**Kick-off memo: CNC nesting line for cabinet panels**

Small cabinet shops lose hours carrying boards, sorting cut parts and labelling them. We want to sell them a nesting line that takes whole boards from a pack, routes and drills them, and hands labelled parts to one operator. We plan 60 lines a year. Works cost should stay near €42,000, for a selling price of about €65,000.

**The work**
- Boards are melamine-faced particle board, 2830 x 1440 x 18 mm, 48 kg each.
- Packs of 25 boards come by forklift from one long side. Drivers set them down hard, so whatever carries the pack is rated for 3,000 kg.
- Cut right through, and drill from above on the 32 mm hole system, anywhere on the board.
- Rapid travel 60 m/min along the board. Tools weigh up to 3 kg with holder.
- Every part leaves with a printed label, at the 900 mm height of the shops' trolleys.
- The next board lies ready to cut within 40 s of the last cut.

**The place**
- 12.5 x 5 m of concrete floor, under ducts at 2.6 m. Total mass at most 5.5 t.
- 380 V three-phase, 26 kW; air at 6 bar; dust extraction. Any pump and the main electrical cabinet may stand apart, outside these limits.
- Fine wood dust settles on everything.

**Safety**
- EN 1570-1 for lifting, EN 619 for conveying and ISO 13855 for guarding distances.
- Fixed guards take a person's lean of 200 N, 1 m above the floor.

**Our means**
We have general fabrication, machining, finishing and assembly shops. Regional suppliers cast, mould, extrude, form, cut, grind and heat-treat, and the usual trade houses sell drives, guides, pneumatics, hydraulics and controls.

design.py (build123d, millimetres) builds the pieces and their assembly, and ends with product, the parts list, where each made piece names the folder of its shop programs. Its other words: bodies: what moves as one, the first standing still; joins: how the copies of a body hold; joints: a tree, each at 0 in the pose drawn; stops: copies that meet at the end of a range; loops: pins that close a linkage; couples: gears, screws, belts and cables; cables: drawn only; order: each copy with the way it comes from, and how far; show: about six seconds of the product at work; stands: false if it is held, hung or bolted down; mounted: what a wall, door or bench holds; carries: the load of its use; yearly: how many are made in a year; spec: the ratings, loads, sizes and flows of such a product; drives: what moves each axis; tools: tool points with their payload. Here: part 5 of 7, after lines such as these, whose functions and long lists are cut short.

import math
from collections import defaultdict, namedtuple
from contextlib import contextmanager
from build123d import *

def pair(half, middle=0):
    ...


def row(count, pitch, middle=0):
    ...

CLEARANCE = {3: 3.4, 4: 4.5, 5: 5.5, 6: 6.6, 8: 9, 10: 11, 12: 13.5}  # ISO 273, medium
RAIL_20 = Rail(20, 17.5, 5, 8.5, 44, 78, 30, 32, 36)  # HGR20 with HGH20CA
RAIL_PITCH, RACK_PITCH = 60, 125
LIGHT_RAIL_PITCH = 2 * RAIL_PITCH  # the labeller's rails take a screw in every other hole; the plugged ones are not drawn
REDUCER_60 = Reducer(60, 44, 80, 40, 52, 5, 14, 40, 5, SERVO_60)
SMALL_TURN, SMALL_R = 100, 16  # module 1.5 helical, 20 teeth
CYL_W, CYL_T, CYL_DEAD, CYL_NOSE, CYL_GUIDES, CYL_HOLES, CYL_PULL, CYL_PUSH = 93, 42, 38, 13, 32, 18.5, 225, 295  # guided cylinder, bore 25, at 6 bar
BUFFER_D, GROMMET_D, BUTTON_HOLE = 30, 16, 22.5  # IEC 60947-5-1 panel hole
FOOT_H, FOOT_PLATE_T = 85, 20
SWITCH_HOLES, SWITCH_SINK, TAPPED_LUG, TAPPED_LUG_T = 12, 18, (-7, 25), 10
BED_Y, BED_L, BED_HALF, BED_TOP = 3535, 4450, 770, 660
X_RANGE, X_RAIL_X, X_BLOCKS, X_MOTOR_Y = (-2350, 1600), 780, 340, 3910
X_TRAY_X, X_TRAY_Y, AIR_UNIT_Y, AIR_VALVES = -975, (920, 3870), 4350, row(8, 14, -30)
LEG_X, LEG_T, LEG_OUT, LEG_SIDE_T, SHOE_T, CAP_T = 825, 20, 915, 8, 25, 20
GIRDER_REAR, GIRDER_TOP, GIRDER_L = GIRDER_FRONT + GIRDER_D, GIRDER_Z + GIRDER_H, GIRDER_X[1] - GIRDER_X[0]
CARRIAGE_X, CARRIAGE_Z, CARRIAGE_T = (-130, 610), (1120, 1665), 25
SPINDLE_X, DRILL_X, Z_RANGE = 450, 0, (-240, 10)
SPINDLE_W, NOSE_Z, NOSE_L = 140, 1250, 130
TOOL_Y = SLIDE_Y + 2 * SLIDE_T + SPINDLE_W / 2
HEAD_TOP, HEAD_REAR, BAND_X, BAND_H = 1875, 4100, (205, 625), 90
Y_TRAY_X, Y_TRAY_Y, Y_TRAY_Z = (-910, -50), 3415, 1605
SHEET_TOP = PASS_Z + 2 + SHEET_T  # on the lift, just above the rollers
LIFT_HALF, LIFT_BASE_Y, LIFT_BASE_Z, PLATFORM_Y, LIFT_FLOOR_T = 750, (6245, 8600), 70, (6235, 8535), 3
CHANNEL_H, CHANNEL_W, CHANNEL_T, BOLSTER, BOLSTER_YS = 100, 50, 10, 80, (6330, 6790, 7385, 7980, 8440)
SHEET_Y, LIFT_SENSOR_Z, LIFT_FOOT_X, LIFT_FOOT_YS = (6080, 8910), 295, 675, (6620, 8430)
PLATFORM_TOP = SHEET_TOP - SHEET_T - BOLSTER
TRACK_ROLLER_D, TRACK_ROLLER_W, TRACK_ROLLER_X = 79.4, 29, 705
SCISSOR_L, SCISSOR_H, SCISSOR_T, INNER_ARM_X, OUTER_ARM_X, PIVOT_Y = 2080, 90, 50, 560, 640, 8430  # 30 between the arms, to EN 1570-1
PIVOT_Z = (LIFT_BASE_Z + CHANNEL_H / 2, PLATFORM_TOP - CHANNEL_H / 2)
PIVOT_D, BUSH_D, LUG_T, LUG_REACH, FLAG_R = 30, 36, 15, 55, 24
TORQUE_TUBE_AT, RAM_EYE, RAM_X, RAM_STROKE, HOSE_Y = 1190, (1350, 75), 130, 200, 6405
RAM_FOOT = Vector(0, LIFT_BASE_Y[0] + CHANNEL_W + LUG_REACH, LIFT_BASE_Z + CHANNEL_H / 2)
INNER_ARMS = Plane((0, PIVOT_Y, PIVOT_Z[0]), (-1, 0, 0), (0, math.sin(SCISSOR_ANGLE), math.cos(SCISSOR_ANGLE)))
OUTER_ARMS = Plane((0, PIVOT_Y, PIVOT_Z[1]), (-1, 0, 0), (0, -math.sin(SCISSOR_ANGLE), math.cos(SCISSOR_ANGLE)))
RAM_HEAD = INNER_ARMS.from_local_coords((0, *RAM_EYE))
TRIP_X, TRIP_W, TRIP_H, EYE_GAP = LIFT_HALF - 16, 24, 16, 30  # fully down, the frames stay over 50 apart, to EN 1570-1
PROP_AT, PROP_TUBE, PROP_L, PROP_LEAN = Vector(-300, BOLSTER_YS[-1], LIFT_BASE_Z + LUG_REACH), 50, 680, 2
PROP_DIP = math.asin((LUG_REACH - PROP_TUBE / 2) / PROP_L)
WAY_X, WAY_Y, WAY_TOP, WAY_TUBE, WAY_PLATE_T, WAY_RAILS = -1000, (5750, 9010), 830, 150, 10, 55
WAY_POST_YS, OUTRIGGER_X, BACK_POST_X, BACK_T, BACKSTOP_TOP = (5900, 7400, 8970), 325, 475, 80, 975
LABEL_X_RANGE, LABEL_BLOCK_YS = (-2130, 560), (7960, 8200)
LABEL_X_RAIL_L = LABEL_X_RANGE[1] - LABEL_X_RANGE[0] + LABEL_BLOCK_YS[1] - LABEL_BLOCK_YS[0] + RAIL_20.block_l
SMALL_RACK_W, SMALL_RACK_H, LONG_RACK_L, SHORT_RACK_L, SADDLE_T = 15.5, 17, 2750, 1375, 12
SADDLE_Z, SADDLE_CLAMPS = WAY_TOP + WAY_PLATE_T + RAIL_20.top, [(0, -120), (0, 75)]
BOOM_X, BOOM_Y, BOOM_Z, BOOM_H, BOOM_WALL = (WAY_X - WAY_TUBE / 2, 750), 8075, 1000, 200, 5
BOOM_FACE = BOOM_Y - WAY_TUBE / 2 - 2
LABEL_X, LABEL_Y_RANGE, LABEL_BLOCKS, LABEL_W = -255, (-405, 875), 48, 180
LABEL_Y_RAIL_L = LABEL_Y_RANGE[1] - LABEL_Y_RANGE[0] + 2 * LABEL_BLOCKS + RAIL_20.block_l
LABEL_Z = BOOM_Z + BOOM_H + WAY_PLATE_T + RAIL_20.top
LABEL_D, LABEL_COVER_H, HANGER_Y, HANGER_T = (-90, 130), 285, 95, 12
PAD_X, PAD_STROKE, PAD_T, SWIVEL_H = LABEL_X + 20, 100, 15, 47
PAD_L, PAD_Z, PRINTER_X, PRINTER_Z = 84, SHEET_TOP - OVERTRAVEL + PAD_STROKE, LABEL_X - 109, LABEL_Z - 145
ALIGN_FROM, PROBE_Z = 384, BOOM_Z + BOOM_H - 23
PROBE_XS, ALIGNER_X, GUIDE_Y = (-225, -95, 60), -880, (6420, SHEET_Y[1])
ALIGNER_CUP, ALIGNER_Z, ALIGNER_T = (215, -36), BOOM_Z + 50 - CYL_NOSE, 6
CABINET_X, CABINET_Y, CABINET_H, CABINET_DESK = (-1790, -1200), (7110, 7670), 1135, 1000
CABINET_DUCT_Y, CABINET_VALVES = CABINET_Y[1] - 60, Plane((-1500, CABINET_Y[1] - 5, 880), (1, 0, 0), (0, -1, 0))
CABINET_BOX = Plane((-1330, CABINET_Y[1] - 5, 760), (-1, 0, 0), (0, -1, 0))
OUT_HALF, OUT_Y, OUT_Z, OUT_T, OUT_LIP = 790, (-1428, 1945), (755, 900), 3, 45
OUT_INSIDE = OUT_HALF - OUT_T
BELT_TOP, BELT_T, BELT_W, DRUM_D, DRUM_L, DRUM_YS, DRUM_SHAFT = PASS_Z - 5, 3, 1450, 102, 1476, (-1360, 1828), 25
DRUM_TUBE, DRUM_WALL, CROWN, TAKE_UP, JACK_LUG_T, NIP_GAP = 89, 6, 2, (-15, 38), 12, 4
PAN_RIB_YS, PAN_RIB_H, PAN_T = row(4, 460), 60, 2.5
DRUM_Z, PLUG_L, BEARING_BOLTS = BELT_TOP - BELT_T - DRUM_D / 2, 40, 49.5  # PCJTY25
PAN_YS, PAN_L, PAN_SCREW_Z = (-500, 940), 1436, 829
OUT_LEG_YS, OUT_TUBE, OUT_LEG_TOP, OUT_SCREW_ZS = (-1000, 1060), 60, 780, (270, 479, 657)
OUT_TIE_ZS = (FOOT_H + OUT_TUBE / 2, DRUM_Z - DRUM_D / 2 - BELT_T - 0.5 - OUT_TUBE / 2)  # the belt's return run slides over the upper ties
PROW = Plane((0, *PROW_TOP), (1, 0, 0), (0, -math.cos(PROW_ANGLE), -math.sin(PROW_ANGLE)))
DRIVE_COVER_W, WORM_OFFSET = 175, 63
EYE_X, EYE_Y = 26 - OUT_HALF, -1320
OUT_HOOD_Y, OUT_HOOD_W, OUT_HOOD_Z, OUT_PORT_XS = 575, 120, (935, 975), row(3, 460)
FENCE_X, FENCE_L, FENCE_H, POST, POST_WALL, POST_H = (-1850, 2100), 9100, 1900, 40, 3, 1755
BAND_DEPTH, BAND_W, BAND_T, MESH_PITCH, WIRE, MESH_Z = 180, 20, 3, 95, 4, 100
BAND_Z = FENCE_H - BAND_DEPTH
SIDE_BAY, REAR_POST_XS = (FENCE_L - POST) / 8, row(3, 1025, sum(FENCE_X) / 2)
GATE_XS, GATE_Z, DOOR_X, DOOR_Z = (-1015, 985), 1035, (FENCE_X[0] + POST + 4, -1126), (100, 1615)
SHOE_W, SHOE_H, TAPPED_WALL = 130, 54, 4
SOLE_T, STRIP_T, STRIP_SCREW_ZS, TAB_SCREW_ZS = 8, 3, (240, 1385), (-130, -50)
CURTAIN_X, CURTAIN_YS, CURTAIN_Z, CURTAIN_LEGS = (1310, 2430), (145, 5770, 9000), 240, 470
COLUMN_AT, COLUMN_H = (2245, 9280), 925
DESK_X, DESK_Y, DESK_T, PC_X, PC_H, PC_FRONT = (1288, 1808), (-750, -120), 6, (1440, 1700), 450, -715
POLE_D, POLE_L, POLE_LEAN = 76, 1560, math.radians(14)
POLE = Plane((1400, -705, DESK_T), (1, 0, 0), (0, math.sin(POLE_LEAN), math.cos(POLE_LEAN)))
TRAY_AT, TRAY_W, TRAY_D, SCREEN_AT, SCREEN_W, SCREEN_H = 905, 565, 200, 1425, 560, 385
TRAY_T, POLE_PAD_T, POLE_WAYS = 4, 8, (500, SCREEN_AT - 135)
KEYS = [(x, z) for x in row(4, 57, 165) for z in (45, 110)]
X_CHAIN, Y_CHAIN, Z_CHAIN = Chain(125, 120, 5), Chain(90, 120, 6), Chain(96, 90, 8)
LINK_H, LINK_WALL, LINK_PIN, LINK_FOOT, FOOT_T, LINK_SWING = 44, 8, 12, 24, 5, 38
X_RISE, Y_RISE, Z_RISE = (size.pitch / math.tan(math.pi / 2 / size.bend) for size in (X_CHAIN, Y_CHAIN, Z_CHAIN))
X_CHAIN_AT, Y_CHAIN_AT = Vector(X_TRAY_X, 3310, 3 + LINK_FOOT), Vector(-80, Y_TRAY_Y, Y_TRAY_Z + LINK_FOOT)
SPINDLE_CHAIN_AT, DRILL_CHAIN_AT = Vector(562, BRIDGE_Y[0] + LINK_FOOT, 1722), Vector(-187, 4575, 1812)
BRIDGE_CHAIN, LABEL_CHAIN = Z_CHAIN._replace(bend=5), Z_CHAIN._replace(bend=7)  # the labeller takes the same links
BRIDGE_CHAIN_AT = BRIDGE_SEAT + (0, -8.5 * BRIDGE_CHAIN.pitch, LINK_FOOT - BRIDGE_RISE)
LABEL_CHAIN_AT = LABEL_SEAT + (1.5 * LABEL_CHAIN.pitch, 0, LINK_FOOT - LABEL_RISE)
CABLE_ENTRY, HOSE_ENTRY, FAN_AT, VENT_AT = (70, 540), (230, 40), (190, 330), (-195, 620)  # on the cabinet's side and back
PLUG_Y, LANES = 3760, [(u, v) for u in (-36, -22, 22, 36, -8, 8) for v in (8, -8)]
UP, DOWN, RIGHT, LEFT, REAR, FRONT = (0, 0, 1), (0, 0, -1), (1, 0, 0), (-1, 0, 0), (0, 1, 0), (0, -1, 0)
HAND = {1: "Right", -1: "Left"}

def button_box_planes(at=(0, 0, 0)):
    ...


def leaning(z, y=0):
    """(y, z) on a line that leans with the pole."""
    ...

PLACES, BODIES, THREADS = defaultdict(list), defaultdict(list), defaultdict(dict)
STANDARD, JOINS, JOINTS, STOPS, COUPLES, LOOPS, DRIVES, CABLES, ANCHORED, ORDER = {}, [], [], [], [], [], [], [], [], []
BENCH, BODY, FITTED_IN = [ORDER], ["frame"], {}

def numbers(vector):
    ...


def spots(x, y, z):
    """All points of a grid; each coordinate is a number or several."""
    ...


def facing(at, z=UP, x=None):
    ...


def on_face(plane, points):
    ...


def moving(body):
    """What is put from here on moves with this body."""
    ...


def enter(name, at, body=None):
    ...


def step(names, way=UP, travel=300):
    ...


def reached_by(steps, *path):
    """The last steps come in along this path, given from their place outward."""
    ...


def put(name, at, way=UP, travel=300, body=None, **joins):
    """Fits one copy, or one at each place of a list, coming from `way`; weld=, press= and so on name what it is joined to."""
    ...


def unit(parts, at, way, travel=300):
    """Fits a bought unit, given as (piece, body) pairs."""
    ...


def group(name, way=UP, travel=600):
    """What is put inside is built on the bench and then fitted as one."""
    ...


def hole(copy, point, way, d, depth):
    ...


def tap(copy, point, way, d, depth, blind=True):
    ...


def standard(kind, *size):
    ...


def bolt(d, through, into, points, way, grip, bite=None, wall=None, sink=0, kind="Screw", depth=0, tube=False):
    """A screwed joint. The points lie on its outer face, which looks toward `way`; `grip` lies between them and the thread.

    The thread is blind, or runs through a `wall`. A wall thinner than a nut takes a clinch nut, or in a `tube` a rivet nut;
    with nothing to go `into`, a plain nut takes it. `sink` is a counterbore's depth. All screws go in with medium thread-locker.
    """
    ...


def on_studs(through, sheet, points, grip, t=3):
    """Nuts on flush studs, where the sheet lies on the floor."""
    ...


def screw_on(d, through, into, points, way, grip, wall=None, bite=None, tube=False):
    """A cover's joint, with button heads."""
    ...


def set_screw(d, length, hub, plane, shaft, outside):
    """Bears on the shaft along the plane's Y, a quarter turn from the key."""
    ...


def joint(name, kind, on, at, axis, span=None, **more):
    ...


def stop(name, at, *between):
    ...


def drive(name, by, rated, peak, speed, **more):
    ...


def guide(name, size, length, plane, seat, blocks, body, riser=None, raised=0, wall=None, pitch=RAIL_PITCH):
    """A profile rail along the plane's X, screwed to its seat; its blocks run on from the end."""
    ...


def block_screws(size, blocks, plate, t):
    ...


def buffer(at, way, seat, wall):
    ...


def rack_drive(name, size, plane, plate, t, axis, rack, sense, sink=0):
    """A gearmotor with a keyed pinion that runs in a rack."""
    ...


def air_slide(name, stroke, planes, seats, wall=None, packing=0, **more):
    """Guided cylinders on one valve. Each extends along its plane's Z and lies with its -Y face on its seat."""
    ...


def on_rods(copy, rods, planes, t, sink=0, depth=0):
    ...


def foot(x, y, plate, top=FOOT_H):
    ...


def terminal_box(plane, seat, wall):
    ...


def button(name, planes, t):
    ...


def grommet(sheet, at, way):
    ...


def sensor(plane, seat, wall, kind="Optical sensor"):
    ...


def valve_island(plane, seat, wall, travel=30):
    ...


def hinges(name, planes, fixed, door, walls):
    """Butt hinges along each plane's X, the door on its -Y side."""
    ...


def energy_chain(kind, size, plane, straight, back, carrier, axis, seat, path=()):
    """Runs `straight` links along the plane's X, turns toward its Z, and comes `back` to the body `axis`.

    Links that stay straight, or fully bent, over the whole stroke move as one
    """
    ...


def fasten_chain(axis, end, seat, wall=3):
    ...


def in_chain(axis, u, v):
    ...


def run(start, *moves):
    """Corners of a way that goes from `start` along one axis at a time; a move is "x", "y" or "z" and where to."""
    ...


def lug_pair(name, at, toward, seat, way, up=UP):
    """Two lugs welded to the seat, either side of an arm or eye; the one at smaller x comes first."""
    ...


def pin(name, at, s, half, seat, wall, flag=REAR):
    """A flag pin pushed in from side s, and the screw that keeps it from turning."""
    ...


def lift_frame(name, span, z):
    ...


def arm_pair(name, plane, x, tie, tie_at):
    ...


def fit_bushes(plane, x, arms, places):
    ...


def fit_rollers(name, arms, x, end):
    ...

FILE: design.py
def assemble_lift():
    moving("frame")
    base_z, fork, centre = RAM_FOOT.Z, SCISSOR_T / 2 + LUG_T + 0.5, INNER_ARMS.from_local_coords((0, SCISSOR_L / 2, 0))
    with group("lift", RIGHT, 1800):
        sides, members = lift_frame("Base", LIFT_BASE_Y, base_z)
        floor = put("Lift floor", (0, sum(LIFT_BASE_Y) / 2, LIFT_BASE_Z), DOWN, weld=[*sides.values(), *members])
        base_lugs = {s: lug_pair("Base lug", (s * INNER_ARM_X, PIVOT_Y, PIVOT_Z[0]), REAR, members[1], UP) for s in HAND}
        foot_lugs = {s: lug_pair("Pivot lug", RAM_FOOT + (s * RAM_X, 0, 0), FRONT, members[0], UP) for s in HAND}
        lugs = put("Pivot lug", [facing(PROP_AT + (0, y, 0), RIGHT, FRONT) for y in pair((SCISSOR_T + LUG_T + 1) / 2)], UP, 100, weld=floor)
        for s in HAND:
            for y in (LIFT_BASE_Y[0] + 70, LIFT_BASE_Y[1] - 70):
                packer = put("Eye packer", (s * (LIFT_HALF + EYE_GAP / 2), y, LIFT_BASE_Z + CHANNEL_H), (s, 0, 0), weld=sides[s])
                put("Lifting eye", (s * (LIFT_HALF + EYE_GAP + 5), y, LIFT_BASE_Z + CHANNEL_H), (s, 0, 0), weld=packer)
        post = put("Short post", (450, LIFT_BASE_Y[1] - 20, LIFT_BASE_Z + CHANNEL_H), weld=members[1])
        for y in LIFT_FOOT_YS:
            bar = put("Lift foot bar", (0, y, LIFT_BASE_Z - LIFT_FLOOR_T), DOWN, weld=floor)
            for x in pair(LIFT_FOOT_X):
                foot(x, y, bar, LIFT_BASE_Z - LIFT_FLOOR_T)
        sensor(facing((450, LIFT_BASE_Y[1] - 35, LIFT_SENSOR_Z), FRONT, UP), post, 3)  # sees the lowered platform

        moving("inner arms")
        with group("scissors"):
            inner, tube = arm_pair("Inner", INNER_ARMS, INNER_ARM_X, "Torque tube", TORQUE_TUBE_AT)
            head_lugs = {s: lug_pair("Ram lug", RAM_HEAD + (s * RAM_X, 0, 0), INNER_ARMS.y_dir, tube, INNER_ARMS.z_dir, INNER_ARMS.z_dir) for s in HAND}
            upper = fit_bushes(INNER_ARMS, INNER_ARM_X, inner, (0,))
            moving("outer arms")
            with group("outer arms", REAR, 2400):
                outer, _ = arm_pair("Outer", OUTER_ARMS, OUTER_ARM_X, "Arm tie", 280)
                lower = fit_bushes(OUTER_ARMS, OUTER_ARM_X, outer, (0, SCISSOR_L / 2))
            moving("inner arms")
            for s in HAND:
                put("Thrust washer", facing(centre + (s * (INNER_ARM_X + OUTER_ARM_X) / 2, 0, 0), RIGHT))
                pin("Centre pin", centre + (s * INNER_ARM_X, 0, 0), -s, SCISSOR_T / 2, inner[s], SCISSOR_T, INNER_ARMS.y_dir)
        moving("frame")
        for s in HAND:
            pin("Pivot pin", (s * INNER_ARM_X, PIVOT_Y, PIVOT_Z[0]), -s, fork, base_lugs[s][s < 0], LUG_T)
        prop = put("Service prop", Plane(PROP_AT).rotated((0, math.degrees(PROP_DIP), 0)), UP, 100, "service prop")
        plane = facing(PROP_AT - (0, fork, 0), FRONT, DOWN)
        bolt(6, put("Pivot pin", plane, FRONT, 110), lugs[0], on_face(plane, [(FLAG_R, 0, 6)]), FRONT, 6, 10, LUG_T)
        swing = round(90 + PROP_LEAN + math.degrees(PROP_DIP), 1)
        joint("service prop", "hinge", "frame", PROP_AT, FRONT, (0, swing), holds_by="hand")
        for end in (0, swing):
            stop("service prop", end, prop, floor)
        joint("inner arms", "hinge", "frame", (INNER_ARM_X, PIVOT_Y, PIVOT_Z[0]), RIGHT)
        joint("outer arms", "hinge", "inner arms", centre + (OUTER_ARM_X, 0, 0), RIGHT)
        joint("platform", "hinge", "outer arms", (OUTER_ARM_X, PIVOT_Y, PIVOT_Z[1]), RIGHT)
        for track, arms, at in (("frame", "outer arms", lower), ("platform", "inner arms", upper)):
            LOOPS.append({"between": [track, arms], "type": "slot", "at": numbers(at + (TRACK_ROLLER_X + TRACK_ROLLER_W / 2, 0, 0)), "axis": list(RIGHT), "along": list(REAR)})

        line = (RAM_HEAD - RAM_FOOT).normalized()
        for s, name in ((1, "lift"), (-1, "second ram")):
            shift, body = Vector(s * RAM_X, 0, 0), HAND[s].lower() + " barrel"
            cylinder = [enter("Lift barrel", facing(RAM_FOOT + shift, line, LEFT), body), enter("Lift ram", facing(RAM_HEAD + shift, line, LEFT), name)]
            step(cylinder, INNER_ARMS.y_dir + (0, 1, 1), 500)
            moving("frame")
            pin("Pivot pin", RAM_FOOT + shift, s, fork, foot_lugs[s][s > 0], LUG_T, FRONT)
            moving("inner arms")
            pin("Pivot pin", RAM_HEAD + shift, s, fork, head_lugs[s][s > 0], LUG_T, -INNER_ARMS.y_dir)
            joint(body, "hinge", "frame", RAM_FOOT + shift, RIGHT)
            joint(name, "slide", body, RAM_HEAD + shift, line, (-RAM_STROKE, 0) if s > 0 else None, **({"holds_by": cylinder} if s > 0 else {}))  # by the lock valves
            LOOPS.append({"between": [name, "inner arms"], "at": numbers(RAM_HEAD + shift), "axis": list(RIGHT)})
            if s > 0:
                stop(name, -RAM_STROKE, *cylinder)
                stop(name, 0, *cylinder)
                drive(name, cylinder, 200000, 200000, 10, brake=True)

        moving("platform")
        deck_z, rim_z = PLATFORM_TOP - CHANNEL_H / 2, PLATFORM_TOP - CHANNEL_H
        with group("platform"):
            sides, members = lift_frame("Platform", PLATFORM_Y, deck_z)
            bolsters = put("Bolster", spots(0, BOLSTER_YS, PLATFORM_TOP + BOLSTER / 2), weld=list(sides.values()))
            top_lugs = {s: lug_pair("Pivot lug", (s * OUTER_ARM_X, PIVOT_Y, PIVOT_Z[1]), REAR, members[1], DOWN) for s in HAND}
            for s in HAND:
                for bolster, y in zip(bolsters, BOLSTER_YS):
                    put("Bolster cap", (s * (LIFT_HALF - 1.5), y, PLATFORM_TOP + BOLSTER / 2), (s, 0, 0), weld=bolster)
            for s, member, y in zip((-1, 1), members, PLATFORM_Y):
                for piece, plane, seat, long, wall in (("Safety edge", facing((s * LIFT_HALF, sum(PLATFORM_Y) / 2, deck_z), (s, 0, 0)), sides[s], 900, CHANNEL_T),
                                                       ("End safety edge", facing((0, y, deck_z), (0, s, 0)), member, 600, 6)):
                    screw_on(5, put(piece, plane, plane.z_dir), seat, on_face(plane, spots(row(3, long), 0, 8)), plane.z_dir, 8, wall, 8)
            frame = put("Trip frame", (0, sum(PLATFORM_Y) / 2, rim_z), DOWN)
            for s, member, y in zip((-1, 1), members, PLATFORM_Y):
                bolt(5, frame, sides[s], spots(s * TRIP_X, row(3, 1100, sum(PLATFORM_Y) / 2), rim_z - TRIP_H), DOWN, TRIP_H, 8, CHANNEL_T, 12)
                bolt(5, frame, member, spots(row(3, 550), y - s * CHANNEL_W / 2, rim_z - TRIP_H), DOWN, TRIP_H, 8, 6, 12)
        for s in HAND:
            pin("Pivot pin", (s * OUTER_ARM_X, PIVOT_Y, PIVOT_Z[1]), -s, fork, top_lugs[s][s < 0], LUG_T)
            reached_by(2, (-110 * s, 0, 0), (0, 0, -130), (0, 400, 0))
        for name, arms, x, end in (("Outer", outer, OUTER_ARM_X, lower), ("Inner", inner, INNER_ARM_X, upper)):
            moving(name.lower() + " arms")
            fit_rollers(name, arms, x, end)


def small_axis(name, body, plane, seat, rail_l, rack_l, travel, blocks_at, pinion_at):
    """Two rails, a rack and two buffers on a seat. The plane's origin lies under the middle of the carriage."""
    middle, blocks = sum(travel) / 2, []
    for y in pair(WAY_RAILS):
        blocks += guide(name, RAIL_20, rail_l, plane.shift_origin(plane.from_local_coords((middle, y, 0))), seat, pair(blocks_at, -middle), body, wall=WAY_PLATE_T, pitch=LIGHT_RAIL_PITCH)
    for x, end, runner in zip(pair((rail_l + BUFFER_D) / 2, middle), travel, blocks[2:]):
        stop(body, end, runner, buffer(plane.from_local_coords((x, WAY_RAILS, 0)), UP, seat, WAY_PLATE_T))
    y = -SMALL_R - SMALL_RACK_W / 2
    rack = put(name + " rack", plane.shift_origin(plane.from_local_coords((middle + pinion_at, y, 0))))
    bolt(4, rack, seat, on_face(plane, spots(row(rack_l // RACK_PITCH, RACK_PITCH, middle + pinion_at), y - 1, SMALL_RACK_H)), UP, SMALL_RACK_H, wall=WAY_PLATE_T, sink=5)
    joint(body, "slide", BODY[0], plane.origin, plane.x_dir, travel)
    return blocks, rack


def assemble_labeller():
    moving("frame")
    beam_z, back_y, inside, saddle_y = WAY_TOP - WAY_TUBE / 2, WAY_POST_YS[2], WAY_X + WAY_TUBE / 2, sum(LABEL_BLOCK_YS) / 2
    with group("labeller frame", LEFT, 1500):
        beam = put("Way beam", (WAY_X, sum(WAY_Y) / 2, beam_z))
        seat = put("Way plate", (WAY_X, saddle_y + sum(LABEL_X_RANGE) / 2, WAY_TOP), weld=beam)
        back = put("Back beam", (inside, back_y, beam_z), weld=beam)
        put("Back beam cap", (BACK_POST_X + WAY_TUBE / 2, back_y, beam_z), RIGHT, weld=back)
        places = spots(WAY_X, WAY_POST_YS, FOOT_H) + [(BACK_POST_X, back_y, FOOT_H)]
        posts = [put("Way post", at, DOWN, weld=beam if at[0] == WAY_X else back) for at in places]
        plates = [put("Foot plate", at, DOWN, weld=post) for at, post in zip(places, posts)]
        outrigger = put("Back tie", (inside, WAY_POST_YS[0], FOOT_H + WAY_TUBE / 2), FRONT, weld=posts[0])
        places.append((OUTRIGGER_X, WAY_POST_YS[0], FOOT_H))
        plates.append(put("Foot plate", places[-1], DOWN, weld=outrigger))
        put("Back tie", (inside, back_y, 185), REAR, weld=posts[2:])
        put("Post gusset", (BACK_POST_X + 60, back_y + BACK_T / 2, FOOT_H), REAR, weld=[posts[3], plates[3]])
        put("Side guide", (inside, 0, WAY_TOP - 30), weld=beam)
        put("Bridge chain tray", BRIDGE_CHAIN_AT - (0, 0, LINK_FOOT + 3), LEFT, weld=beam)
        for at, plate in zip(places, plates):
            foot(*at[:2], plate)
        face = back_y - BACK_T / 2
        screw_on(5, put("Backstop", (0, face, WAY_TOP)), back, spots(row(4, 380, -85), face - 6, beam_z), FRONT, 6, 4)
    blocks, rack = small_axis("Bridge", "label bridge", facing((WAY_X, saddle_y, WAY_TOP + WAY_PLATE_T), UP, REAR), seat,
                              LABEL_X_RAIL_L, LONG_RACK_L, LABEL_X_RANGE, LABEL_BLOCK_YS[1] - saddle_y, LABEL_BLOCK_YS[1] - saddle_y)
    moving("label bridge")
    with group("label bridge"):
        saddle = put("Saddle", (WAY_X, saddle_y, SADDLE_Z))
        column = put("Boom column", (WAY_X, BOOM_Y, SADDLE_Z + SADDLE_T), weld=saddle)
        for s in HAND:
            put("Saddle rib", [facing((x, BOOM_Y + s * (WAY_TUBE - 20) / 2, SADDLE_Z + SADDLE_T), UP, (s, 0, 0)) for x in pair(51, WAY_X)], weld=[saddle, column])
        boom = put("Boom", (0, BOOM_Y, BOOM_Z + BOOM_H / 2), weld=column)
        put("Boom cap", (BOOM_X[1], BOOM_FACE, BOOM_Z), RIGHT, weld=boom)
        arms = put("Short post", [facing((x, BOOM_Y + WAY_TUBE / 2, LABEL_CHAIN_AT.Z), REAR) for x in pair(27, LABEL_CHAIN_AT.X - 815)], REAR, weld=boom)
        put("Label chain tray", LABEL_CHAIN_AT - (0, 0, LINK_FOOT + 3), REAR, weld=arms)
        seat = put("Boom plate", (LABEL_X + sum(LABEL_Y_RANGE) / 2, BOOM_Y, BOOM_Z + BOOM_H), weld=boom)
        plane = facing((WAY_X, LABEL_BLOCK_YS[1], SADDLE_Z + SADDLE_T), DOWN, FRONT)
        drive("label bridge", rack_drive("bridge pinion", REDUCER_60, plane, saddle, SADDLE_T, "label bridge", rack, 1, 7.5), 380, 1100, 830)
    block_screws(RAIL_20, blocks, saddle, SADDLE_T)
    face = BOOM_Y - WAY_TUBE / 2 + 10
    bracket = put("Bridge chain bracket", (WAY_X - 10, face - 3, BOOM_Z - 60), FRONT)
    screw_on(5, bracket, column, spots((WAY_X - 24, WAY_X - 44), face - 3, BOOM_Z - 72), FRONT, 3, 6)
    energy_chain("Z", BRIDGE_CHAIN, facing(BRIDGE_CHAIN_AT, UP, REAR), 13, 5, "frame", "label bridge", "Bridge chain tray-1", ((0, 0, 45), (-300, 0, 0)))
    reached_by(1, (0, 0, 60), (-100, 0, 0))
    fasten_chain("label bridge", -1, "Bridge chain bracket-1")
    blocks, rack = small_axis("Label", "label carriage", facing((LABEL_X, BOOM_Y, LABEL_Z - RAIL_20.top)), seat, LABEL_Y_RAIL_L, SHORT_RACK_L, LABEL_Y_RANGE, LABEL_BLOCKS, 0)
    cover = put("Boom cover", (0, BOOM_FACE, BOOM_Z), FRONT)
    screw_on(5, cover, boom, spots((-700, 700), BOOM_FACE, pair(70, BOOM_Z + BOOM_H / 2)), FRONT, 2, BOOM_WALL)
    screw_on(5, put("End hood", (BOOM_X[0], BOOM_FACE, BOOM_Z), LEFT), boom, spots(pair(25, BOOM_X[0] + 50), BOOM_FACE, pair(40, BOOM_Z + 115)), FRONT, 2, BOOM_WALL)
    shelf_z = PROBE_Z + 3
    bracket = put("Probe bracket", (0, BOOM_FACE, shelf_z), FRONT)
    screw_on(5, [bracket, cover], boom, spots((-160, -20), BOOM_FACE - 3, shelf_z - 25), FRONT, 5, BOOM_WALL)
    for name, x in zip(("Height probe", "Air jet", "Height probe"), PROBE_XS):
        put(name, (x, BOOM_FACE - 32, PROBE_Z), DOWN, 20)
        put(standard("Nut", 12), (x, BOOM_FACE - 32, shelf_z), UP, 20)
    planes = [facing((ALIGNER_X, BOOM_FACE - CYL_T / 2, BOOM_Z + 50), DOWN, RIGHT)]
    for point in on_face(planes[0], spots(pair(CYL_HOLES), -CYL_T / 2, (-14, -24 - PAD_STROKE))):
        hole(cover, point, FRONT, CLEARANCE[5], 2)
    rods = air_slide("aligner", PAD_STROKE, planes, [boom], BOOM_WALL, 2)
    moving("aligner")
    on_rods(put("Aligner shoe", planes[0].origin - (0, 0, CYL_NOSE), FRONT), rods, planes, 6)
    at = planes[0].origin + ALIGNER_CUP - (0, 0, CYL_NOSE)
    put("Aligner cup", at - (0, 0, ALIGNER_T), DOWN, 40)
    put(standard("Nut", 12), at, UP, 30)

    moving("label carriage")
    centre, face = Vector(LABEL_X, BOOM_Y, LABEL_Z), BOOM_Y + HANGER_Y + HANGER_T
    with group("label carriage"):
        plate = put("Label plate", centre)
        plane = facing(centre + (0, 0, SADDLE_T), DOWN, LEFT)
        drive("label carriage", rack_drive("label pinion", REDUCER_60, plane, plate, SADDLE_T, "label carriage", rack, 1, 7.5), 380, 1100, 830)
        hanger = put("Hanger plate", centre + (0, HANGER_Y, 0), DOWN)
        bolt(5, plate, hanger, spots(row(3, 65, LABEL_X - 5), face - HANGER_T / 2, LABEL_Z + SADDLE_T), UP, SADDLE_T, 14, sink=5.5)
        printer = Vector(PRINTER_X, face, PRINTER_Z)
        screw_on(5, put("Print engine", printer, REAR), hanger, spots(pair(73, printer.X), face + 4, pair(50, printer.Z)), REAR, 4, HANGER_T)
        planes = [facing((PAD_X, face + CYL_T / 2, PAD_Z + PAD_T + SWIVEL_H + CYL_NOSE), DOWN, LEFT)]
        rods = air_slide("label press", PAD_STROKE, planes, [hanger], HANGER_T)
        moving("label press")
        plane = planes[0].offset(CYL_NOSE)
        swivel = unit([("Swivel body", None), ("Swivel shaft", "label turn")], plane, DOWN)
        bolt(5, swivel[0], rods[0], on_face(plane, spots(pair(CYL_GUIDES), 0, 6)), DOWN, 6)
        moving("label turn")
        plane = plane.offset(SWIVEL_H)
        bolt(4, put("Label pad", plane, DOWN), swivel[1], on_face(plane, spots(0, pair(12), PAD_T)), DOWN, PAD_T, 6, 6, 9)
        joint("label turn", "hinge", "label press", plane.origin, UP, (0, 90))
        drive("label turn", swivel, 1.2, 1.2, 360)
    moving("label carriage")
    block_screws(RAIL_20, blocks, plate, SADDLE_T)
    with group("label cover"):
        cover = put("Label cover", centre)
        cheeks = {s: put("Label cover side", centre + (s * (LABEL_W + 1.5) / 2, 0, 0), (s, 0, 0), weld=cover) for s in HAND}
        put("Label chain bracket", centre + (0, LABEL_D[1] + 1.5, LABEL_COVER_H - 90), REAR, weld=cover)
    for s in HAND:
        screw_on(4, cheeks[s], plate, spots(LABEL_X + s * (LABEL_W / 2 + 1.5), (BOOM_Y - 55, BOOM_Y + 115), LABEL_Z + SADDLE_T / 2), (s, 0, 0), 1.5, bite=7)
    energy_chain("Z", LABEL_CHAIN, facing(LABEL_CHAIN_AT, UP, LEFT), 6, 5, "label bridge", "label carriage", "Label chain tray-1", ((0, 0, 55), (0, 300, 0)))
    fasten_chain("label carriage", -1, "Label chain bracket-1", 2)

    moving("frame")  # the labeller's cabinet
    middle, front = sum(CABINET_X) / 2, CABINET_Y[0]
    chassis = put("Cabinet chassis", (middle, front, 0))
    ANCHORED.append(chassis)
    side = put("Cabinet switch side", (CABINET_X[1] - 1, front, 0), UP, 1200, weld=chassis)
    put("Switch plate", (CABINET_X[1] - 2, front + 430, 1045), LEFT, 100, weld=side)
    put("Window pane", facing((CABINET_X[1] - 2, front + 455 - 44, 750), REAR, DOWN), LEFT, 100, glue=side)
    button("Push button", [facing((CABINET_X[1] - 2, front + 455, 1060), RIGHT)], 2)
    for (y, z), along in ((CABLE_ENTRY, UP), (HOSE_ENTRY, REAR)):
        plane = facing((CABINET_X[1] - 16, front + y, z), along)
        bolt(4, put("Cable entry", plane, LEFT, 30), side, on_face(plane, spots(0, 0, pair(66))), LEFT, 14, wall=2)
    plane = facing((middle + FAN_AT[0], CABINET_Y[1] - 2, FAN_AT[1]), REAR)
    screw_on(4, put("Filter fan", plane, REAR, 60), chassis, on_face(plane, spots(pair(72), pair(72), 8)), REAR, 8, 3)
    on_studs(put("Power pack", (middle, front + 230, 3)), chassis, spots(pair(166, middle), pair(110, front + 230), 8), 5)
    for x in (middle - 200, middle - 120):
        screw_on(4, put("Servo driver", (x, CABINET_Y[1] - 5, 850), FRONT), chassis, spots(x, CABINET_Y[1] - 9, pair(88, 850)), FRONT, 4, 3)
    terminal_box(CABINET_BOX, chassis, 3)
    valve_island(CABINET_VALVES, chassis, 3)
    with group("cabinet hood", UP, 1200):
        hood = put("Cabinet hood", (middle, front, 0))
        put("Cabinet side", (CABINET_X[0] + 1, front, 0), LEFT, weld=hood)
    reached_by(1, (0, 0, 120), (0, -700, 0))
    screw_on(5, hood, chassis, spots(pair(200, middle), front, 25), FRONT, 2, 3)
    screw_on(5, hood, chassis, spots(row(3, 230, middle), CABINET_Y[1], CABINET_H - 70), REAR, 2, 3)
    put("Panel sheet", (0, sum(SHEET_Y) / 2, SHEET_TOP), RIGHT, 1600, "platform", rests=[f"Bolster-{k + 1}" for k in range(len(BOLSTER_YS))])


def drum(name, y, driven):
    moving(name)
    with group(name, REAR if y > 0 else FRONT, 400):
        shell, stubs = put("Drum shell", (0, y, DRUM_Z)), {}
        for s in HAND:
            plane = facing((s * DRUM_L / 2, y, DRUM_Z), (s, 0, 0))
            plug = put("Drum plug", plane, plane.z_dir, weld=shell)
            stubs[s] = put("Drive stub" if driven and s > 0 else "Drum stub", plane, plane.z_dir, weld=plug)
        lagging, flanges = put("Drum lagging", facing((0, y, DRUM_Z), RIGHT), LEFT, DRUM_L + 100, glue=shell), {}
        for s in HAND:
            plane = facing((s * OUT_INSIDE, y, DRUM_Z), (-s, 0, 0))
            flanges[s], insert = unit([("Bearing flange", "frame"), ("Bearing insert", name)], plane, (s, 0, 0))
            set_screw(6, 10, insert, plane.offset(31), DRUM_SHAFT, 34)
    moving("frame")
    joint(name, "hinge", "frame", (OUT_INSIDE - 15, y, DRUM_Z), RIGHT)
    return lagging, flanges

def assemble_outfeed():
    moving("frame")
    leg_x, legs, plates, sides = OUT_INSIDE - 2 - OUT_TUBE / 2, {}, [], {}
    with group("outfeed", FRONT, 900):
        for s in HAND:
            legs[s] = put("Outfeed leg", [facing((s * leg_x, y, FOOT_H), UP, (s, 0, 0)) for y in OUT_LEG_YS])
            put("Outfeed stringer", (s * leg_x, sum(OUT_LEG_YS) / 2, 360), weld=legs[s])
        for k, y in enumerate(OUT_LEG_YS):
            ties = put("Outfeed tie", spots(0, y, OUT_TIE_ZS), FRONT, weld=[legs[1][k], legs[-1][k]])
            plates += [(x, y, put("Outfeed foot plate", (x, y, FOOT_H), DOWN, weld=ties[0])) for x in pair(670)]
        for place in plates:
            foot(*place)
        pans, top = [], BELT_TOP - BELT_T - 0.5
        for k, y in enumerate(PAN_YS, 1):
            with group(f"slider pan {k}"):
                pans.append(put("Slider pan", (0, y, top)))
                put("Pan rib", [(0, y + rib, top - PAN_T - PAN_RIB_H / 2) for rib in PAN_RIB_YS], DOWN, weld=pans[-1])  # stitch welds
        head, head_flanges = drum("belt", DRUM_YS[0], True)
        tail, tail_flanges = drum("tail drum", DRUM_YS[1], False)
        COUPLES.append({"follows": "tail drum", "drive": "belt", "between": [tail, head], "belt": put("Belt", (0, sum(DRUM_YS) / 2, DRUM_Z), LEFT, 1700)})
        for s in HAND:
            out, face = (s, 0, 0), s * OUT_HALF
            panel = put("Outfeed panel", (s * (OUT_INSIDE - 1), 0, 0), out)
            with group(HAND[s] + " side", out, 300):  # its jack screw tensions and tracks the belt
                sides[s] = put(HAND[s] + " outfeed side", (face, 0, 0))
                tip = facing((s * (OUT_INSIDE - 12), DRUM_YS[1] - BEARING_BOLTS - 15, DRUM_Z), FRONT, (-s, 0, 0))
                seat = tip.offset(JACK_LUG_T - TAKE_UP[0])
                tap(put("Jack lug", seat, (-s, 0, 0), 40, weld=sides[s]), seat.origin, FRONT, 8, JACK_LUG_T, False)
                put(standard("Screw", 8, 65), tip.offset(65), FRONT, 40)
            screw_on(5, [sides[s], panel], legs[s][0], spots(face, OUT_LEG_YS[0], OUT_SCREW_ZS), out, OUT_T + 2, 3, 11, tube=True)
            screw_on(5, [sides[s], panel], legs[s][1], spots(face, pair(14, OUT_LEG_YS[1]), OUT_Z[0] + 13), out, OUT_T + 2, 3, 11, tube=True)
            apron = put("Outfeed apron", (s * (OUT_HALF - OUT_T / 2), 0, 0), out)
            screw_on(5, [apron, panel], legs[s][1], spots(face, OUT_LEG_YS[1], OUT_SCREW_ZS[:2]), out, OUT_T + 2, 3, 11, tube=True)
            for pan, y in zip(pans, PAN_YS):
                screw_on(6, sides[s], pan, spots(face, row(4, 360, y), PAN_SCREW_Z), out, OUT_T, 2.5)
            screw_on(10, [sides[s], head_flanges[s]], None, spots(face, pair(BEARING_BOLTS, DRUM_YS[0]), DRUM_Z), out, OUT_T + 13)
            screw_on(10, tail_flanges[s], None, spots(face, pair(BEARING_BOLTS, DRUM_YS[1]), DRUM_Z), out, OUT_T + 13)
        put("Drive key", facing((DRUM_L / 2, DRUM_YS[0], DRUM_Z), RIGHT), REAR, 30, "belt")
        plane = facing((OUT_HALF, DRUM_YS[0], DRUM_Z), RIGHT)
        motor = unit([("Belt gearmotor", None), ("Gearmotor hub", "belt")], plane, RIGHT)
        bolt(6, motor[0], sides[1], on_face(plane, spots(pair(58), pair(38), 12)), RIGHT, 12, 4, OUT_T)
        drive("belt", motor, 105, 200, 280)
        with group("drive cover", RIGHT):
            cover = put("Drive cover", (OUT_HALF, 0, 0))
            tab = put("Drive cover tab", (OUT_HALF, 0, 0), LEFT, weld=cover)
            put("Drive cover face", (OUT_HALF, 0, 0), RIGHT, weld=cover)
        screw_on(6, sides[1], tab, spots(OUT_INSIDE, -1207, row(3, 75, 680)), LEFT, OUT_T, 3)

        with group("prow", PROW.z_dir, 300):
            panel = put("Prow panel", PROW)
            put("Prow liner", PROW, -PROW.z_dir, weld=panel)
            angles = {s: put("Prow angle", Plane(PROW.from_local_coords((s * OUT_INSIDE, -320, 0)), (-s, 0, 0), -PROW.z_dir), -PROW.z_dir, weld=panel) for s in HAND}
            lip = put("Prow lip", Plane(PROW.from_local_coords((0, -15, -10)), RIGHT, PROW.z_dir), -PROW.z_dir, weld=panel)
            tray = put("Crumb tray", Plane(PROW.from_local_coords((0, -56, -20)), RIGHT, PROW.y_dir), -PROW.z_dir, weld=lip)
            put("Nip guard", (0, DRUM_YS[0], DRUM_Z), weld=tray)
        for s in HAND:
            screw_on(6, sides[s], angles[s], on_face(PROW, spots(s * OUT_HALF, (-335, -535), -18)), (s, 0, 0), OUT_T, 3)
            at = Vector(s * (OUT_INSIDE - 28), OUT_Y[0] - 6, OUT_Z[1] - 20)
            with group(HAND[s] + " stop button", FRONT):
                housing = put("Stop housing", at)
                button("Stop button", [facing(at - (0, 0, 1), FRONT)], 2)
            screw_on(4, housing, sides[s], spots(at.X, (OUT_Y[0] + 14, OUT_Y[0] + 36), OUT_Z[1] + 2), UP, 2, OUT_T)
        sensor(facing((EYE_X, EYE_Y, OUT_Z[1]), UP, REAR), sides[-1], OUT_T)  # stops the belt when a part reaches its end
        grommet(sides[-1], (EYE_X, EYE_Y + 42, OUT_Z[1]), UP)
        grommet(sides[1], (OUT_INSIDE, DRUM_YS[0] + WORM_OFFSET, 505), LEFT)

        with group("outfeed hood"):
            hood = put("Outfeed hood", (0, OUT_HOOD_Y, OUT_HOOD_Z[1]))
            put("Dust port", spots(OUT_PORT_XS, OUT_HOOD_Y, OUT_HOOD_Z[1]), weld=hood)
            brackets = {s: put("Hood bracket", (s * (OUT_HALF + 1.5), OUT_HOOD_Y, OUT_HOOD_Z[1]), (s, 0, 0), weld=hood) for s in HAND}
            for s in HAND:
                brush = put("Outfeed brush", (0, OUT_HOOD_Y + s * (OUT_HOOD_W / 2 + 4), OUT_HOOD_Z[0]), (0, s, 0))
                bolt(4, brush, hood, spots(row(4, 450), OUT_HOOD_Y + s * (OUT_HOOD_W / 2 + 8), OUT_HOOD_Z[0] + 7), (0, s, 0), 8, wall=2)
        for s in HAND:
            screw_on(6, [brackets[s], sides[s]], pans[1], spots(s * (OUT_HALF + 3), pair(40, OUT_HOOD_Y), OUT_Z[1] - 32), (s, 0, 0), 3 + OUT_T, 2.5)


def assemble_console():
    moving("frame")
    on_pole = lambda x, y, z: Plane(POLE.from_local_coords((x, y, z)), RIGHT, POLE.z_dir)
    toward, face, corner = -POLE.y_dir, -POLE_D / 2 - POLE_PAD_T, Vector(sum(PC_X) / 2, PC_FRONT, DESK_T)
    plate = put("Console plate", (sum(DESK_X) / 2, sum(DESK_Y) / 2, 0))
    ANCHORED.append(plate)
    pole = put("Console pole", POLE, weld=plate)
    put("Pole gusset", POLE.origin, RIGHT, weld=[pole, plate])
    seat = put("Tray pad", on_pole(0, face, TRAY_AT), toward, weld=pole)
    arm = put("Screen arm", on_pole(-6, face, SCREEN_AT), toward, weld=pole)
    box = put("Computer box", corner, weld=plate)
    for s in HAND:
        put("Computer box side", corner + (s * (PC_X[1] - PC_X[0] - 2) / 2, 0, 0), REAR, 100, weld=box)
    put("Pole plug", POLE.offset(POLE_L), POLE.z_dir, 30, press=pole)
    put("Grommet", [facing(at, RIGHT) for at in on_face(POLE, spots(POLE_D / 2, 0, POLE_WAYS))], RIGHT, 10, snap=pole)
    back = DESK_Y[1] - 4
    computer = put("Computer", (corner.X, back, DESK_T + 70), REAR, 400)
    screw_on(5, computer, box, spots(pair(112, corner.X), back + 2, pair(140, DESK_T + 230)), REAR, 2, 2)
    with group("drive flap", FRONT):
        flap = put("Drive flap", corner, body="drive flap")
        cheeks = [put("Drive flap cheek", corner + (s * (PC_X[1] - PC_X[0] - 6) / 2, 0, 0), (s, 0, 0), body="drive flap", weld=flap) for s in HAND]
    planes = [facing(corner + (x, leaning(PC_H)[0] - 3, PC_H + 2)) for x in pair(80)]
    axis, _ = hinges("drive flap", planes, box, flap, (2, 2))
    joint("drive flap", "hinge", "frame", axis, LEFT, (0, 178), holds_by="hand")
    stop("drive flap", 0, cheeks[0], box)
    plane = on_pole(0, face, TRAY_AT)
    screw_on(6, put("Keyboard tray", plane, toward), seat, on_face(plane, spots((14, 50), -TRAY_T, (35, 120))), toward, TRAY_T, POLE_PAD_T, 7)
    button("Push button", [facing(plane.from_local_coords((x, -TRAY_T, z)), toward) for x, z in KEYS], TRAY_T)
    plane = on_pole(SCREEN_W / 2 - 10, face, SCREEN_AT)
    screen, _ = unit([("Screen case", None), ("Screen panel", None)], plane, toward)
    screw_on(4, arm, screen, on_face(plane, spots(pair(50), POLE_PAD_T, pair(50))), -toward, POLE_PAD_T, bite=8)  # VESA 100


def assemble_fence():
    moving("frame")
    (left, right), half = FENCE_X, POST / 2

    def stand(name, x, y, x_dir=RIGHT):
        ANCHORED.append(put(name, facing((x, y, 0), UP, x_dir), UP, 40))
        return ANCHORED[-1]

    def on_sole(name, x, y, x_dir=RIGHT, along=RIGHT):
        return put(name, facing((x, y, 0), UP, x_dir), weld=stand("Post sole", x, y, along))

    def end_post(y, x_dir):
        plate = stand("Post plate", right - half, y)
        post = put("Corner post", facing((right - half, y, 0), UP, x_dir), weld=plate)
        put("Post shoe", (right - half, y, SOLE_T), UP, FENCE_H, weld=plate)
        put("Fence cap", (right - half, y, FENCE_H), weld=post)
        return post

    def beside(post, way, z):
        """The outer face of a strip that lies on a post."""
        name, _, number = post.rpartition("-")
        return PLACES[name][int(number) - 1].position + Vector(way) * (half + STRIP_T) + (0, 0, z)

    def panel(name, plane, posts):
        """Mesh and edge strips are welded in the works, and screwed between two posts on site."""
        ways = (plane.x_dir, -plane.x_dir)
        places = [beside(post, way, MESH_Z) for post, way in zip(posts, ways)]
        with group(f"panel {len(PLACES['Mesh strip']) // 2 + 1}", plane.y_dir, 300):
            wires = put(name, plane)
            strips = [put("Mesh strip", facing(at - way * STRIP_T / 2, UP, plane.x_dir), -way, weld=wires) for at, way in zip(places, ways)]
        for strip, post, at, way in zip(strips, posts, places, ways):
            screw_on(5, strip, post, [at + (0, 0, z) for z in STRIP_SCREW_ZS], way, STRIP_T, TAPPED_WALL)

    def end_rail(name, plane, post, way):
        at, second = beside(post, way, FENCE_H), bool(PLACES[name])
        with group(f"{name} {1 + second}", plane.y_dir, 300):
            rail = put(name, facing(plane.origin - (0, 0, BAND_DEPTH), DOWN, -plane.x_dir) if second else plane)
            tab = put("Rail tab", facing(at - Vector(way) * STRIP_T / 2, UP, plane.x_dir), -Vector(way), weld=rail)
        screw_on(5, tab, post, [at + plane.y_dir * 8.5 + (0, 0, z) for z in TAB_SCREW_ZS], way, STRIP_T, TAPPED_WALL)
        return rail

    corners = [on_sole("Corner post", left + half, half, REAR, REAR), on_sole("Corner post", left + half, FENCE_L - half)]
    for post, y in zip(corners, (half, FENCE_L - half)):
        put("Fence cap", (left + half, y, FENCE_H), weld=post)
    ys = row(7, SIDE_BAY, FENCE_L / 2)  # the long side
    posts = [corners[0], *(on_sole("Fence post", left + BAND_W + half, y, REAR, REAR) for y in ys), corners[1]]
    for k, y in enumerate(row(8, SIDE_BAY, FENCE_L / 2)):
        panel("Side mesh", facing((left + 30, y, MESH_Z), UP, REAR), posts[k:k + 2])
    for k, y in enumerate(row(4, 2 * SIDE_BAY, FENCE_L / 2)):
        end = {0: 1, 3: -1}.get(k, 0)
        plane = facing((left + BAND_W, y + end * (half + STRIP_T) / 2, FENCE_H), UP, REAR)
        rail = end_rail("Side end rail", plane, corners[k > 0], (0, end, 0)) if end else put("Side top rail", plane, LEFT)
        for n, shift in ((2 * k, 9), (2 * k + 1, 9), (2 * k + 1, -9), (2 * k + 2, -9)):
            if 0 < n < 8:
                screw_on(5, rail, posts[n], [(left + BAND_W - BAND_T, ys[n - 1] + shift, BAND_Z + 20)], LEFT, BAND_T, TAPPED_WALL)
    posts = [corners[1], *(on_sole("Fence post", x, FENCE_L - BAND_W - half) for x in REAR_POST_XS), end_post(FENCE_L - half, FRONT)]  # the rear
    xs = (left + half, *REAR_POST_XS, right - half)
    for k in range(4):
        panel("Rear mesh" if k in (1, 2) else "Rear end mesh", facing(((xs[k] + xs[k + 1]) / 2, FENCE_L - 30, MESH_Z)), posts[k:k + 2])
    for s in HAND:
        plane = facing(((xs[2] + xs[2 + 2 * s] - s * (half + STRIP_T)) / 2, FENCE_L - BAND_W, FENCE_H))
        rail = end_rail("Rear top rail", plane, posts[2 + 2 * s], (-s, 0, 0))
        for n, shift in ((2, 9 * s), (2 + s, 9), (2 + s, -9)):
            screw_on(5, rail, posts[n], [(xs[n] + shift, FENCE_L - BAND_W + BAND_T, BAND_Z + 20)], REAR, BAND_T, TAPPED_WALL)
    gate, last = [on_sole("Gate post", x, half) for x in GATE_XS], end_post(half, LEFT)  # the front, over the belt, is one flat welded frame
    bar = put("Gate bar", (sum(GATE_XS) / 2, half, GATE_Z + half), FRONT, weld=gate)
    caps = [put("Fence cap", (x, half, BAND_Z - 2), weld=post) for x, post in zip(GATE_XS, gate)]
    put("Front top rail", (sum(FENCE_X) / 2, 2 * POST_WALL, FENCE_H), weld=[corners[0], *caps, last])
    put("Gate mesh", (sum(GATE_XS) / 2, 12, GATE_Z + POST), FRONT, weld=[*gate, bar])
    put("Front mesh", ((GATE_XS[1] + right - half) / 2, 12, MESH_Z), FRONT, 60, weld=[gate[1], last])
    switch = put("Door switch", (GATE_XS[0], POST, 450), REAR)
    bolt(5, switch, gate[0], spots(GATE_XS[0], POST + 25, pair(SWITCH_HOLES, 450)), REAR, 25, wall=POST_WALL, sink=SWITCH_SINK, tube=True)
    moving("door")
    with group("door", FRONT):
        stiles = [put("Door stile", facing((x + s * half, half, sum(DOOR_Z) / 2), UP, (s, 0, 0))) for s, x in zip(HAND, DOOR_X)]
        rails = put("Door rail", spots(sum(DOOR_X) / 2, half, (DOOR_Z[0] + half, DOOR_Z[1] - half)), FRONT, weld=stiles)
        put("Door mesh", (sum(DOOR_X) / 2, half, DOOR_Z[0] + POST), FRONT, weld=stiles + rails)
    moving("frame")
    axis, _ = hinges("door", [facing((DOOR_X[0] - 2, 0, z), FRONT, UP) for z in pair(550, sum(DOOR_Z) / 2)], corners[0], stiles[0], (TAPPED_WALL, TAPPED_WALL))
    joint("door", "hinge", "frame", axis, DOWN, (0, 178), holds_by="hand")  # shut, it is held by the switch's magnet
    stop("door", 0, stiles[1], switch)

    middle = sum(CURTAIN_X) / 2  # light curtains across the open side
    for y, looks in zip(CURTAIN_YS, ((1,), (-1, 1), (-1,))):
        legs = [put("Low rail leg", (x, y, 0), weld=stand("Low rail plate", x, y)) for x in pair(CURTAIN_LEGS, middle)]
        rail = put("Low rail", (middle, y, CURTAIN_Z + 30), weld=legs)
        for x, s in zip(CURTAIN_X, (-1, 1)):
            put("Low rail cap", (x - 1.5 * s, y, CURTAIN_Z + 30), (s, 0, 0), weld=rail)
        for s in looks:
            plane = facing((middle, y + 25 * s, CURTAIN_Z + 30), (0, s, 0))
            screw_on(4, put("Light curtain", plane, UP), rail, on_face(plane, spots(pair(515), 0, 10)), plane.z_dir, 10, TAPPED_WALL)
    top = Vector(*COLUMN_AT, COLUMN_H)  # the lift's buttons
    column = put("Button column", (*COLUMN_AT, 0), weld=stand("Column plate", *COLUMN_AT))
    floor = put("Button box floor", top, weld=column)
    grommet(column, (top.X - 30, top.Y, 40), LEFT)
    with group("button box"):
        box = put("Button box", top)
        for s in HAND:
            put("Button box end", top + (0, 91 * s, 0), (0, s, 0), weld=box)
        button("Lift button", button_box_planes(top), 2)
    for s in HAND:
        screw_on(4, box, floor, spots(top.X + 62 * s, pair(60, top.Y), top.Z + 18), (s, 0, 0), 2, 2)


def assemble_chains():
    moving("gantry")
    face, middle, top = -LEG_X - LEG_T, X_CHAIN_AT.Y + 4.5 * X_CHAIN.pitch, 3 + X_RISE
    bracket = put("X chain bracket", (face, middle, top), LEFT)
    screw_on(6, bracket, "Leg plate-2", spots(face - 4, pair(40, middle), top + 130), LEFT, 4, LEG_T, 10)
    moving("frame")
    with group("X chain", LEFT, 300):
        tray = put("X chain tray", (X_TRAY_X, sum(X_TRAY_Y) / 2, 0))
        on_studs(put("Plug frame", (X_TRAY_X, PLUG_Y, 3)), tray, spots(pair(40, X_TRAY_X), PLUG_Y + 84, 8), 5)
        energy_chain("X", X_CHAIN, facing(X_CHAIN_AT, UP, FRONT), 9, 14, "frame", "gantry", tray)
        reached_by(1, (0, 0, 70), (-200, 0, 0))
    ANCHORED.append(tray)
    fasten_chain("gantry", -1, bracket, 4)
    energy_chain("Y", Y_CHAIN, facing(Y_CHAIN_AT, UP, LEFT), 6, 10, "gantry", "carriage", "Y chain tray-1")
    fasten_chain("carriage", -1, "Chain bracket-1")
    energy_chain("Z", Z_CHAIN, facing(SPINDLE_CHAIN_AT, REAR, UP), 3, 5, "carriage", "spindle slide", "Head front-1")
    fasten_chain("spindle slide", -1, "Spindle chain arm-1")
    energy_chain("Z", Z_CHAIN, facing(DRILL_CHAIN_AT, FRONT, UP), 3, 6, "carriage", "drill slide", "Chain outrigger-1")
    reached_by(1, (0, -130, 0), (-300, 0, 0))
    fasten_chain("drill slide", -1, "Drill chain arm-1")
    moving("carriage")
    corner = Vector(CARRIAGE_X[1] + 3, HEAD_REAR - 200, HEAD_TOP - 125)
    screw_on(5, put("Chain guard", corner, REAR), "Head side-1", spots(corner.X + 3, (corner.Y + 20, corner.Y + 80), corner.Z + BAND_H / 2), RIGHT, 3, 3)


def air_port(k):
    """Out of the bed's valve island and down."""
    return run((-BED_HALF - 28, AIR_UNIT_Y - AIR_VALVES[-1 - k], 300), "z", 130 - 14 * k)


def cylinder_port(plane, stroke, line, side=1):
    """A point straight out from a guided cylinder's cap-end (0) or rod-end (1) port, and the port."""
    return on_face(plane, spots((side * (CYL_W / 2 + 25 + 10 * line), side * CYL_W / 2), 0, -20 if line else 10 - CYL_DEAD - stroke))


def to_gantry(lane, *source):
    """Through the X chain, and up behind the left X motor."""
    u, v = LANES[lane]
    start = [*source, *run((X_TRAY_X + u, PLUG_Y - 60, Vector(source[-1]).Z), "z", X_CHAIN_AT.Z + v)] if source else [(X_TRAY_X + u, PLUG_Y, X_CHAIN_AT.Z + v)]
    return ["frame", *start, *in_chain("gantry", u, v), *run((X_TRAY_X + u, X_MOTOR_Y + 120 + v, X_CHAIN_AT.Z + X_RISE - v), "z", 750 + v)]


def up_the_leg(lane, y, z):
    u, v = LANES[lane]
    return [(X_TRAY_X + u, GIRDER_REAR + 130, 750 + v), *run((X_TRAY_X - 5 + v, y, 750 + v), "z", z)]


def to_head(lane, *source):
    """On under the tray, and back through the Y chain."""
    u, v = LANES[lane]
    return [*to_gantry(lane, *source), *up_the_leg(lane, GIRDER_REAR - 50 - u, GIRDER_TOP + 24 - v),
            *run((-760, Y_TRAY_Y - u, GIRDER_TOP + 24 - v), "x", 40 - v, "z", Y_CHAIN_AT.Z + v), *in_chain("carriage", u, v)]


def off_the_chain(lane, x, z, *moves):
    u, v = LANES[lane]
    return run((x, Y_TRAY_Y - u, Y_CHAIN_AT.Z + Y_RISE - v), "z", z, *moves)


def to_spindle(u, v, z, below, *moves):
    """Round the spindle at height z, through its chain, and out below it."""
    at = SPINDLE_CHAIN_AT + (u, v, 0)
    return [*run((at.X, TOOL_Y + 130, z), "y", at.Y), *in_chain("spindle slide", u, v), *run((at.X, at.Y + Z_RISE - 2 * v, below), *moves)]


def to_drills(u, v, z, below):
    at = DRILL_CHAIN_AT - (u, v, 0)
    return [*run((-100, 3800, z), "y", 4300), *run((at.X, 4440, z), "y", at.Y), *in_chain("drill slide", u, v),
            *run((at.X, at.Y - Z_RISE + 2 * v, below), "y", TOOL_Y, "x", DRILL_X - SPINDLE_W / 2)]
